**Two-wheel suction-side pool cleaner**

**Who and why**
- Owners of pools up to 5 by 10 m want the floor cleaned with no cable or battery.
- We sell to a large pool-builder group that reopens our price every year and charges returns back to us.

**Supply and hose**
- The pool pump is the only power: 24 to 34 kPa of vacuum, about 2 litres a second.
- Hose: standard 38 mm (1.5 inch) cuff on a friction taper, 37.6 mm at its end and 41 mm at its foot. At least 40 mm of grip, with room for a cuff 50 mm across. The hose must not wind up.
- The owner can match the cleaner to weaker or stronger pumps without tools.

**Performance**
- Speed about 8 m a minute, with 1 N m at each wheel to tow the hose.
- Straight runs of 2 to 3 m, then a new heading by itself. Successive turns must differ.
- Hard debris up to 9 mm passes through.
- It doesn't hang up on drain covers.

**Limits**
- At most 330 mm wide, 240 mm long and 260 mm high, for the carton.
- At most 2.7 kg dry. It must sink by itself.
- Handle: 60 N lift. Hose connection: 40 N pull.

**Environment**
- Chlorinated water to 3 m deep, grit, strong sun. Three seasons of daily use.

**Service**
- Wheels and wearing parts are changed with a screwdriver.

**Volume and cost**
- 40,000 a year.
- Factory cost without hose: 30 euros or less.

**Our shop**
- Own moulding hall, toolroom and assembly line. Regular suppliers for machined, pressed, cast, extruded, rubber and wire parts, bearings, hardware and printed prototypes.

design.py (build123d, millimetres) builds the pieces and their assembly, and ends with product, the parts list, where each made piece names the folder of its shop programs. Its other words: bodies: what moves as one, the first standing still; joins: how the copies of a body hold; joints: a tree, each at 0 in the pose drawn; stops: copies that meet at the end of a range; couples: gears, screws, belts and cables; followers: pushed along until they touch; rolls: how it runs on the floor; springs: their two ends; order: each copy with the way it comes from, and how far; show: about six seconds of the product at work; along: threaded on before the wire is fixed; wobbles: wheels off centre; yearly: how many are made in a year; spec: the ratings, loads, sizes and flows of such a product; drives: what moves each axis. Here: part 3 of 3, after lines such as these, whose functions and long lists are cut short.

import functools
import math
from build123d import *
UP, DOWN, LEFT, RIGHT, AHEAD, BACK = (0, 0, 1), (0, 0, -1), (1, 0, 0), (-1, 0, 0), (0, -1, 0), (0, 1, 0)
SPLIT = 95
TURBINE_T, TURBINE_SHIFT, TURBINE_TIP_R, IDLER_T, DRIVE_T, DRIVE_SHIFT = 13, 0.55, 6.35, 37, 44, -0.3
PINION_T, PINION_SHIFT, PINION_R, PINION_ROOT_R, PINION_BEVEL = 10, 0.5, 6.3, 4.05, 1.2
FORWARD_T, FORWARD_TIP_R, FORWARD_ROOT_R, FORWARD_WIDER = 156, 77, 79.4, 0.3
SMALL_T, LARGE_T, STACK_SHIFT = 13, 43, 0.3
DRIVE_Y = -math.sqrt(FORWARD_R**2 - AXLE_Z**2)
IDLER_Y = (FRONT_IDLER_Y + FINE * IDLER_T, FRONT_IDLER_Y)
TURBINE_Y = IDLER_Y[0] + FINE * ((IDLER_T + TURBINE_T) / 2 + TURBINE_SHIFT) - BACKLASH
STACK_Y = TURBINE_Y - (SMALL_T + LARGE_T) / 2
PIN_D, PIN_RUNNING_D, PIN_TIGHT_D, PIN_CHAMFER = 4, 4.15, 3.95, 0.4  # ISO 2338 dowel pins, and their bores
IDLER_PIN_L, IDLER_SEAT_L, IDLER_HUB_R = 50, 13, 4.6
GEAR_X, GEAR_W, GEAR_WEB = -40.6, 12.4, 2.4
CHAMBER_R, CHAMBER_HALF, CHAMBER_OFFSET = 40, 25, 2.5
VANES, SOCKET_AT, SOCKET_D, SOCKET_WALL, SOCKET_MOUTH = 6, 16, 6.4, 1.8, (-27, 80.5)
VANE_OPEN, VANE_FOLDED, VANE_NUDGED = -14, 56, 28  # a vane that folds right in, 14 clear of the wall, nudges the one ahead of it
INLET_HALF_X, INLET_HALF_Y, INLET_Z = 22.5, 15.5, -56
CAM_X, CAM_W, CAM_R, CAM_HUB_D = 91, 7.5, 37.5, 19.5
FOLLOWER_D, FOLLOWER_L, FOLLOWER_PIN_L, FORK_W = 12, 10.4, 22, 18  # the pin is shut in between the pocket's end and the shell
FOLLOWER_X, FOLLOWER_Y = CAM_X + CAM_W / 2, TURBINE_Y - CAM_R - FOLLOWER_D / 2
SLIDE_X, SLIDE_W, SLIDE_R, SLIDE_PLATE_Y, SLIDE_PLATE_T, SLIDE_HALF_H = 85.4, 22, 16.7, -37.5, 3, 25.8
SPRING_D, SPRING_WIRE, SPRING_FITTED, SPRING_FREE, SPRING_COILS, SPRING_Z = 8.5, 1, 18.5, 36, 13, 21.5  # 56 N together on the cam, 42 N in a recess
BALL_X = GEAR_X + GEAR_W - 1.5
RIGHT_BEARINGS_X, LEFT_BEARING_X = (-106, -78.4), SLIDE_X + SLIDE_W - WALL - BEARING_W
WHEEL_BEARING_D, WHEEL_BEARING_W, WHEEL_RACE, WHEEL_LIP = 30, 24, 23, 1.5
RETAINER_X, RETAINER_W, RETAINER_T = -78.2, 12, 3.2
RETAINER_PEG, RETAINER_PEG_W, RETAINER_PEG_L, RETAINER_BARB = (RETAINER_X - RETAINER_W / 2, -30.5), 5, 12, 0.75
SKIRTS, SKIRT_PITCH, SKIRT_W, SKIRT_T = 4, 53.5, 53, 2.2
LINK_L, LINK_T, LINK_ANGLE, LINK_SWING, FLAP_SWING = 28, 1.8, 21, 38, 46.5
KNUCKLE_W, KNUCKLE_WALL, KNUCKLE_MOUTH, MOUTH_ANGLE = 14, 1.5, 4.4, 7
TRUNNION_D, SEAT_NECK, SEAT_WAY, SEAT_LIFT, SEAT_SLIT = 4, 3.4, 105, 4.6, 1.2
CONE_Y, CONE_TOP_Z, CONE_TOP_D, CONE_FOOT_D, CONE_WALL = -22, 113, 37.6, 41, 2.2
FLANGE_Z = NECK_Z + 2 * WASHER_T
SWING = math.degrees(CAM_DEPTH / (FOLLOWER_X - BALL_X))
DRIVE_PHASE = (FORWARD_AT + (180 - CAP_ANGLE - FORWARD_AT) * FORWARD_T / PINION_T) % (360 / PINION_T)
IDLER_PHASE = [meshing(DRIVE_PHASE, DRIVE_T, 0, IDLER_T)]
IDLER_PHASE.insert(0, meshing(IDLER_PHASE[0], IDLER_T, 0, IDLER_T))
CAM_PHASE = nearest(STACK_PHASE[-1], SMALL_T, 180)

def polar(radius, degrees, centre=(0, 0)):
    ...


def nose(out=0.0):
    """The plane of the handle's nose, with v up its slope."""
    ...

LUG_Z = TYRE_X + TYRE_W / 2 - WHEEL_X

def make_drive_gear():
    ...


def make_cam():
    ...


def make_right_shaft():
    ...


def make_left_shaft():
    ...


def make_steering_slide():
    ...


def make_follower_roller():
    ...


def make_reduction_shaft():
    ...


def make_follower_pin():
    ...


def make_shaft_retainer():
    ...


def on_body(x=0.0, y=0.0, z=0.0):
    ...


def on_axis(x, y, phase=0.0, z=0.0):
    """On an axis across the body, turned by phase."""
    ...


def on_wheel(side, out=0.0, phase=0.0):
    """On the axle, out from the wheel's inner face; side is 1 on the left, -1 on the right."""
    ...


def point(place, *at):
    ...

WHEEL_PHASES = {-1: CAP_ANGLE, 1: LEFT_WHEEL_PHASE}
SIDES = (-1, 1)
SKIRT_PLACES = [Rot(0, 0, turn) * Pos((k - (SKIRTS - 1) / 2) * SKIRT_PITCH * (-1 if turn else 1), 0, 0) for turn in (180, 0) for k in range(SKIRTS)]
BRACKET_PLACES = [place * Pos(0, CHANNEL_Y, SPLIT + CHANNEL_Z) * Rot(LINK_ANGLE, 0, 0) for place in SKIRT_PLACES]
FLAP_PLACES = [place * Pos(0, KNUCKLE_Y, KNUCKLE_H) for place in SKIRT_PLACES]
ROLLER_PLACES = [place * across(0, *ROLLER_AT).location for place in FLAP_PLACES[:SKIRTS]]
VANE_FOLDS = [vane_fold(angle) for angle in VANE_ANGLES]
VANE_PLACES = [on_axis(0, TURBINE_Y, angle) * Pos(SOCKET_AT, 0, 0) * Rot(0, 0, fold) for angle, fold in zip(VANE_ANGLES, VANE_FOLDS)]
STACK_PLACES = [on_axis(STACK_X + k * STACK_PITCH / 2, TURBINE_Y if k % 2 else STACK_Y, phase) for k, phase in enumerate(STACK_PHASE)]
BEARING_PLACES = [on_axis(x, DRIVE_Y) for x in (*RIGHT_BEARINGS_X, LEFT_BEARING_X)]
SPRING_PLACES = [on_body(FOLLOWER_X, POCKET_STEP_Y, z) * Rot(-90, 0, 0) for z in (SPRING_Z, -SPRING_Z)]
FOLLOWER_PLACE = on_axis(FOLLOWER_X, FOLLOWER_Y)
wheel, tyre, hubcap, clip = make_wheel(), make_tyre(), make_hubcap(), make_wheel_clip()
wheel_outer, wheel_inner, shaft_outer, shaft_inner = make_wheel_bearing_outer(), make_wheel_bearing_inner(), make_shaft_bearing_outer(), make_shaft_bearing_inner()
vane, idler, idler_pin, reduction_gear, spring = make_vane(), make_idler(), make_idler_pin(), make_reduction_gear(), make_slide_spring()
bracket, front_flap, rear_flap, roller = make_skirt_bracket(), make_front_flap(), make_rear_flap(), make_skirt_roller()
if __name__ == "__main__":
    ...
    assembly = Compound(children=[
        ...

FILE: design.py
        *[on_axis(GEAR_X, y, phase) * idler for y, phase in zip(IDLER_Y, IDLER_PHASE)],  # Idler
        *[on_axis(RETAINER_X + 0.2, y) * idler_pin for y in IDLER_Y],  # Idler pin
        on_body(RETAINER_PEG[0]) * make_shaft_retainer(),  # Shaft retainer-1
        on_axis(GEAR_X, DRIVE_Y, DRIVE_PHASE) * make_drive_gear(),  # Drive gear-1
        on_axis(0, DRIVE_Y, DRIVE_PHASE) * make_right_shaft(),  # Right drive shaft-1
        on_axis(0, DRIVE_Y, DRIVE_PHASE) * make_left_shaft(),  # Left drive shaft-1
        *[place * shaft_outer for place in BEARING_PLACES],  # Shaft bearing outer ring
        *[place * shaft_inner for place in BEARING_PLACES],  # Shaft bearing inner ring
        on_body(SLIDE_X, DRIVE_Y) * make_steering_slide(),  # Steering slide-1
        FOLLOWER_PLACE * make_follower_roller(),  # Follower roller-1
        on_axis(SLIDE_X, FOLLOWER_Y) * make_follower_pin(),  # Follower pin-1
        *[place * spring for place in SPRING_PLACES],  # Slide spring
        on_axis(CHAMBER_HALF + 1.1, STACK_Y) * make_reduction_shaft(),  # Reduction shaft-1
        *[place * reduction_gear for place in STACK_PLACES],  # Reduction gear
        on_axis(CAM_X, TURBINE_Y, CAM_PHASE) * make_cam(),  # Steering cam-1
        *[on_wheel(side, 0, WHEEL_PHASES[side]) * wheel for side in SIDES],  # Wheel
        *[on_wheel(side, LUG_Z, WHEEL_PHASES[side]) * tyre for side in SIDES],  # Tyre
        *[on_wheel(side, 0, WHEEL_PHASES[side]) * hubcap for side in SIDES],  # Hubcap
        *[on_wheel(side, WHEEL_LIP) * wheel_outer for side in SIDES],  # Wheel bearing outer ring
        *[on_wheel(side, WHEEL_LIP) * wheel_inner for side in SIDES],  # Wheel bearing inner ring
        *[on_wheel(side) * clip for side in SIDES],  # Wheel clip
        *[place * bracket for place in BRACKET_PLACES],  # Skirt bracket
        *[place * front_flap for place in FLAP_PLACES[:SKIRTS]],  # Front skirt flap
        *[place * rear_flap for place in FLAP_PLACES[SKIRTS:]],  # Rear skirt flap
        *[place * roller for place in ROLLER_PLACES],  # Skirt roller
    ])

ACETAL, STEEL = "acetal (POM)", "stainless steel 316"
WHITE, BLACK, NATURAL, CREAM = "#eeecf6 plastic", "#151517 plastic", "#f3f3ef plastic", "#eddfc2 plastic"
SHAFT_BEARING = "acetal ball bearing R8 double row, 12.7 x 28.575 x 15.875, glass balls"
WHEEL_BEARING = "acetal ball bearing 12 hex x 30 x 24, double row, stainless 316 balls"
STAGE = LARGE_T / SMALL_T
TURBINE_TO_WHEEL = DRIVE_T / TURBINE_T * FORWARD_T / PINION_T
WHEEL_RPM = 12.5


def made(folder, material, finish, **more):
    return {"folder": folder, "material": material, "finish": finish, **more}


def copies(name, *numbers):
    return [f"{name}-{n}" for n in numbers]


def hinge(name, on, place, axis=LEFT, **more):
    return {"name": name, "type": "hinge", "on": on, "moves": name, "at": point(place, 0, 0, 0), "axis": list(axis), **more}


def gears(follows, drive, ratio, follower, driver):
    return {"follows": follows, "drive": drive, "ratio": ratio, "between": [follower, driver]}


def put(names, way=UP, travel=120, **more):
    return {"put": [names] if isinstance(names, str) else names, **(more if "path" in more else {"from": list(way), "travel": travel, **more})}


def group(name, first, *steps):
    return {"group": name, "steps": [{"put": [first]}, *steps]}


def bearing(kind, n):
    return [f"{kind} bearing outer ring-{n}", f"{kind} bearing inner ring-{n}"]


def meshed_in(names, toward):
    """A gear is lowered beside its place, then moved into mesh; a reduction gear settles on its cradle."""
    return put(names, path=[[0, 2.3 * toward, 0.4], [0, 0, 90]])


def skirt_steps(n):
    """A skirt is put together, lifted into the channel's open middle and slid outward; the last of a row snaps in."""
    front, x = n <= SKIRTS, point(SKIRT_PLACES[n - 1], 0, 0, 0)[0]
    out, lift = -1 if front else 1, polar(SEAT_LIFT, SEAT_WAY)
    along = (0, -out * math.sin(math.radians(MOUTH_ANGLE)), math.cos(math.radians(MOUTH_ANGLE)))
    steps = [put(f"Skirt roller-{n}", path=[[0, -lift[0], lift[1]], [0, 16, 0], [0, 0, 40]])] if front else []
    way = [[0, out * 5, -4], [0, 0, -70]] if n % SKIRTS == 3 else [[-x, 0, 0], [0, 0, -70]]
    return [group(f"skirt {n}", FLAPS[n - 1], *steps, put(f"Skirt bracket-{n}", along, 40)), put(f"@skirt {n}", path=way)]


def wheel_steps(n, out):
    return [group(f"wheel {n}", f"Wheel-{n}", put(bearing("Wheel", n), out, 40), put(f"Tyre-{n}", out, 45), put(f"Hubcap-{n}", out, 25)), put(f"@wheel {n}", out, 50), put(f"Wheel clip-{n}", out, 60)]


def running(step, swivel, front=0, rear=0):
    lifts = {f"{part} {n}": swing * (front if n <= SKIRTS else rear) for n in EIGHT for part, swing in (("bracket", 25), ("flap", 6))}
    return {"move": {"turbine": -step * 5400, "swivel": swivel, **lifts}, "seconds": 1.5, "steady": True}


FLAPS = copies("Front skirt flap", 1, 2, 3, 4) + copies("Rear skirt flap", 1, 2, 3, 4)
SKIRT_AXES = [RIGHT] * SKIRTS + [LEFT] * SKIRTS
EIGHT, SIX, FOUR = range(1, 9), range(1, 7), range(1, 5)

product = {
    "name": "Two-wheel suction-side pool cleaner robot",
    "yearly": 40000,
    "pieces": {
        "Lower body": made("lower_body", "ABS", BLACK),
        "Upper body": made("upper_body", "ASA", WHITE),
        "Handle": made("handle", "ASA", "#0a6fe6 plastic"),
        "Badge": made("badge", "PC", WHITE),
        "Insert": {"bought": "INSERT M4x8"},
        "Front screw": {"bought": "ISO7045 M4x35", "material": STEEL, "finish": "stainless steel"},
        "Handle screw": {"bought": "TAPPING 4.2x70", "material": STEEL, "finish": "stainless steel"},
        "Swivel washer": made("swivel_washer", ACETAL, NATURAL),
        "Swivel cone": made("swivel_cone", ACETAL, NATURAL),
        "Throat": made("throat", "ABS", BLACK),
        "Turbine hub": made("turbine_hub", ACETAL, CREAM),
        "Rotor bush": {"bought": "acetal sleeve bearing 1/4 x 5/16 x 1/4 inch", "material": ACETAL, "finish": NATURAL, "grams": 0.15},
        "Vane": made("vane", ACETAL, CREAM),
        "Turbine shaft": made("turbine_shaft", STEEL, "stainless steel"),
        "Idler": made("idler", ACETAL, NATURAL),
        "Idler pin": {"bought": f"ISO2338 {PIN_D}x{IDLER_PIN_L}", "material": STEEL, "finish": "stainless steel"},
        "Shaft retainer": made("shaft_retainer", ACETAL, CREAM),
        "Drive gear": made("drive_gear", ACETAL, NATURAL),
        "Right drive shaft": made("right_shaft", "PBT-GF30", BLACK),
        "Left drive shaft": made("left_shaft", "PBT-GF30", BLACK),
        "Shaft bearing outer ring": {"bought": SHAFT_BEARING, "material": ACETAL, "finish": NATURAL, "grams": 6},
        "Shaft bearing inner ring": {"bought": SHAFT_BEARING, "material": ACETAL, "finish": NATURAL, "grams": 4},
        "Steering slide": made("steering_slide", ACETAL, NATURAL),
        "Follower roller": made("follower_roller", ACETAL, NATURAL),
        "Follower pin": {"bought": f"ISO2338 {PIN_D}x{FOLLOWER_PIN_L}", "material": STEEL, "finish": "stainless steel"},
        "Slide spring": made("slide_spring", STEEL, "stainless steel"),
        "Reduction shaft": made("reduction_shaft", STEEL, "stainless steel"),
        "Reduction gear": made("reduction_gear", ACETAL, NATURAL),
        "Steering cam": made("cam", ACETAL, NATURAL),
        "Wheel": made("wheel", ACETAL, "#333431 plastic"),
        "Tyre": made("tyre", "TPU", "#1f56b4 plastic"),
        "Hubcap": made("hubcap", "ASA", WHITE),
        "Wheel bearing outer ring": {"bought": WHEEL_BEARING, "material": ACETAL, "finish": NATURAL, "grams": 8},
        "Wheel bearing inner ring": {"bought": WHEEL_BEARING, "material": ACETAL, "finish": NATURAL, "grams": 14},
        "Wheel clip": made("wheel_clip", ACETAL, WHITE),
        "Skirt bracket": made("skirt_bracket", ACETAL, BLACK),
        "Front skirt flap": made("front_flap", ACETAL, BLACK),
        "Rear skirt flap": made("rear_flap", ACETAL, BLACK),
        "Skirt roller": made("skirt_roller", ACETAL, BLACK),
    },
    "bodies": {
        "chassis": ["Lower body-1"],
        "turbine": ["Turbine hub-1", "Rotor bush-1"],
        **{f"vane {n}": [f"Vane-{n}"] for n in SIX},
        **{f"idler {n}": [f"Idler-{n}"] for n in (1, 2)},
        "right shaft": ["Drive gear-1", "Right drive shaft-1", *copies("Shaft bearing inner ring", 1, 2)],
        "steering": ["Steering slide-1", "Shaft bearing outer ring-3", "Follower pin-1"],
        "left shaft": ["Left drive shaft-1", "Shaft bearing inner ring-3"],
        "follower": ["Follower roller-1"],
        **{f"reduction {n}": [f"Reduction gear-{n}"] for n in range(1, 6)},
        "cam": ["Reduction gear-6", "Steering cam-1"],
        **{name: [f"Wheel-{n}", f"Tyre-{n}", f"Hubcap-{n}", f"Wheel bearing outer ring-{n}"] for n, name in ((1, "right wheel"), (2, "left wheel"))},
        "swivel": ["Swivel cone-1"],
        **{f"bracket {n}": [f"Skirt bracket-{n}"] for n in EIGHT},
        **{f"flap {n}": [FLAPS[n - 1]] for n in EIGHT},
        **{f"roller {n}": [f"Skirt roller-{n}"] for n in FOUR},
    },
    "joins": [
        ["Insert-1", "Lower body-1", "press"],  # set hot, so that the plastic flows into its knurl
        ["Badge-1", "Handle-1", "glue"],
        ["Handle-1", "Upper body-1", "snap"],
        ["Throat-1", "Lower body-1", "snap"],
        ["Shaft retainer-1", "Lower body-1", "snap"],
        # Light presses that only locate: each of these pins, rings and hubcaps is also shut in at both ends.
        ["Follower pin-1", "Steering slide-1", "press"],
        *[[pin, "Lower body-1", "press"] for pin in (*copies("Idler pin", 1, 2), "Turbine shaft-1", "Reduction shaft-1")],
        *[[ring, "Lower body-1", "press"] for ring in copies("Shaft bearing outer ring", 1, 2)],
        ["Shaft bearing outer ring-3", "Steering slide-1", "press"],
        ["Rotor bush-1", "Turbine hub-1", "press"],
        *[[f"Shaft bearing inner ring-{n}", shaft, "press"] for n, shaft in ((1, "Right drive shaft-1"), (2, "Right drive shaft-1"), (3, "Left drive shaft-1"))],
        *[[f"{piece}-{n}", f"Wheel-{n}", "press"] for piece in ("Wheel bearing outer ring", "Hubcap") for n in (1, 2)],
        *[[f"Tyre-{n}", f"Wheel-{n}", "press"] for n in (1, 2)],  # stretched on over the lugs
        *[[f"Wheel clip-{n}", "Lower body-1", "snap"] for n in (1, 2)],
        # These snap together and then turn in each other: they are hinges, not fixed joins
        *[[f"Skirt bracket-{n}", FLAPS[n - 1], "snap"] for n in EIGHT],
        *[[f"Skirt roller-{n}", FLAPS[n - 1], "snap"] for n in FOUR],
        *[[f"Skirt bracket-{n}", "Lower body-1", "snap"] for n in (3, 7)],
    ],
    "joints": [
        hinge("turbine", "chassis", on_axis(0, TURBINE_Y)),
        *[hinge(f"vane {n}", "turbine", VANE_PLACES[n - 1], range=[VANE_OPEN - fold, VANE_FOLDED - fold], after={f"vane {n % VANES + 1}": VANE_NUDGED - VANE_FOLDS[n % VANES]}, holds_by="load")
          for n, fold in zip(SIX, VANE_FOLDS)],
        *[hinge(f"idler {n}", "chassis", on_axis(GEAR_X + GEAR_W / 2, IDLER_Y[n - 1])) for n in (1, 2)],
        hinge("right shaft", "chassis", on_axis(RIGHT_BEARINGS_X[1], DRIVE_Y)),
        hinge("steering", "chassis", on_axis(BALL_X, DRIVE_Y), UP, range=[0, SWING]),  # the left shaft swings in its loose spline, and the pocket keeps the slide level
        hinge("left shaft", "steering", BEARING_PLACES[2]),
        hinge("follower", "steering", FOLLOWER_PLACE),
        *[hinge(f"reduction {n}", "chassis", STACK_PLACES[n - 1]) for n in range(1, 6)],
        hinge("cam", "chassis", on_axis(CAM_X, TURBINE_Y)),
        hinge("right wheel", "chassis", on_wheel(-1, LUG_Z)),
        hinge("left wheel", "chassis", on_wheel(1, LUG_Z)),
        hinge("swivel", "chassis", on_body(0, CONE_Y, FLANGE_Z), UP),
        # The skirts' ranges start on the floor; lifted off it they hang lower
        *[hinge(f"bracket {n}", "chassis", BRACKET_PLACES[n - 1], SKIRT_AXES[n - 1], range=[0, LINK_SWING], holds_by="load") for n in EIGHT],
        *[hinge(f"flap {n}", f"bracket {n}", FLAP_PLACES[n - 1], SKIRT_AXES[n - 1], range=[0, FLAP_SWING], holds_by="load") for n in EIGHT],
        *[hinge(f"roller {n}", f"flap {n}", ROLLER_PLACES[n - 1]) for n in FOUR],
    ],
    "couples": [
        gears("idler 1", "turbine", -TURBINE_T / IDLER_T, "Idler-1", "Turbine hub-1"),
        gears("idler 2", "idler 1", -1, "Idler-2", "Idler-1"),
        gears("right shaft", "idler 2", -IDLER_T / DRIVE_T, "Drive gear-1", "Idler-2"),
        gears("left shaft", "right shaft", 1, "Left drive shaft-1", "Drive gear-1"),  # a loose spline, not a pair of gears
        gears("right wheel", "right shaft", PINION_T / FORWARD_T, "Wheel-1", "Right drive shaft-1"),
        # The forward mesh only: at a recess of the cam the pinion changes to the inner ring, and the ratio to -PINION_T / REVERSE_T
        gears("left wheel", "left shaft", PINION_T / FORWARD_T, "Wheel-2", "Left drive shaft-1"),
        gears("reduction 1", "turbine", -1 / STAGE, "Reduction gear-1", "Turbine hub-1"),
        *[gears(f"reduction {n}" if n < 6 else "cam", f"reduction {n - 1}", -1 / STAGE, f"Reduction gear-{n}", f"Reduction gear-{n - 1}") for n in range(2, 7)],
    ],
    "stops": [{"joint": f"bracket {n}", "at": at, "between": [f"Skirt bracket-{n}", "Lower body-1"]} for n in EIGHT for at in (0, LINK_SWING)],
    "followers": [
        {"joint": "steering", "between": ["Follower roller-1", "Steering cam-1"], "toward": 1},
        # Water and centrifugal force open the vanes, not a spring or their weight
        *[{"joint": f"vane {n}", "between": [f"Vane-{n}", "Lower body-1", "Upper body-1"], "toward": -1} for n in SIX],
    ],
    "springs": [{"copy": f"Slide spring-{n}", "from": ["chassis", point(place, 0, 0, 0)], "to": ["steering", point(place, 0, 0, SPRING_FITTED)]} for n, place in zip((1, 2), SPRING_PLACES)],
    # The pool pump is the only supply: about 2 litres a second, at 24 to 34 kPa of vacuum at the wall. There are no cables, boards or sensors.
    # The vanes sweep 90 cm3 a turn; the torques are estimates, from 6 kPa across them running and 14 kPa stalled, less friction.
    "drives": [{"joint": "turbine", "by": ["Lower body-1", "Turbine hub-1"], "rated": 0.06, "peak": 0.15, "speed": WHEEL_RPM * TURBINE_TO_WHEEL * 6}],
    # Suction and the hose keep it upright. Without them it is a little nose-heavy, and rocks no further than the toes and heels of its side plates.
    "rolls": {"along": list(AHEAD), "wheels": [["right wheel", "Tyre-1"], ["left wheel", "Tyre-2"]], "driven_by": "right wheel", "wobbles": True},

    "order": [
        {"put": ["Lower body-1"]},
        put("Insert-1", UP, 20),
        group("rotor", "Turbine hub-1", put("Rotor bush-1", LEFT, 20), *[put(f"Vane-{n}", LEFT, 70) for n in SIX]),
        put("@rotor"),
        *[step for n in (1, 2) for step in (meshed_in(f"Idler-{n}", -1), put(f"Idler pin-{n}", RIGHT, 90))],
        put("Drive gear-1", path=[[0, -2.2, 1], [0, 0, 90]]),
        group("right shaft", "Right drive shaft-1", put(bearing("Shaft", 1), RIGHT, 50), put(bearing("Shaft", 2), LEFT, 50)),
        put("@right shaft", RIGHT, 110),
        *[meshed_in(f"Reduction gear-{n}", -1 if n % 2 else 1) for n in range(1, 6)],
        put("Reduction shaft-1", LEFT, 100),
        group("cam", "Steering cam-1", put("Reduction gear-6", RIGHT, 20)),
        meshed_in("@cam", 1),
        put("Turbine shaft-1", RIGHT, 240),
        put("Shaft retainer-1", UP, 40),
        group("slide", "Left drive shaft-1", put(bearing("Shaft", 3), LEFT, 60), put("Steering slide-1", LEFT, 60), put("Follower roller-1", BACK, 20), put("Follower pin-1", LEFT, 30), put(copies("Slide spring", 1, 2), AHEAD, 45)),
        put("@slide", LEFT, 190),
        put("Upper body-1"),
        put("Front screw-1"),
        put("Swivel washer-1"),
        put("Swivel washer-2"),
        put("Swivel cone-1"),
        group("handle", "Handle-1", put("Badge-1", nose().z_dir, 20)),
        put("@handle"),
        put(copies("Handle screw", 1, 2), UP, 140),
        *[step for n in (1, 4, 2, 3, 5, 8, 6, 7) for step in skirt_steps(n)],
        put("Throat-1", DOWN, 60),
        *wheel_steps(1, RIGHT),
        *wheel_steps(2, LEFT),
    ],
    "show": [running(1, 40), running(2, 110, front=1), running(3, 150, rear=1), running(4, 90)],
    "spec": {
        "grams": 2200,
        "size": [293, 205, 228],
        "use": "swimming pool, under water, outdoor",
        "depth_m": 3,
        "work": [{"drive": "turbine", "by": "fluid", "out": "right wheel", "travel": round(360 / TURBINE_TO_WHEEL, 1), "newtons": 1000, "rated": 60}],
        "loads": [{"on": "Handle-1", "newtons": 60, "way": list(UP), "at": [0, 72, 220]}, {"on": "Swivel cone-1", "newtons": 40, "way": [0, 0.6, 0.8], "at": [0, CONE_Y, 200]}],
        "flows": [{"of": "water", "bar": 0.34, "in": [0, -4, SPLIT + INLET_Z + 1], "out": [0, CONE_Y, SPLIT + CONE_TOP_Z - 2]}],
    },
}
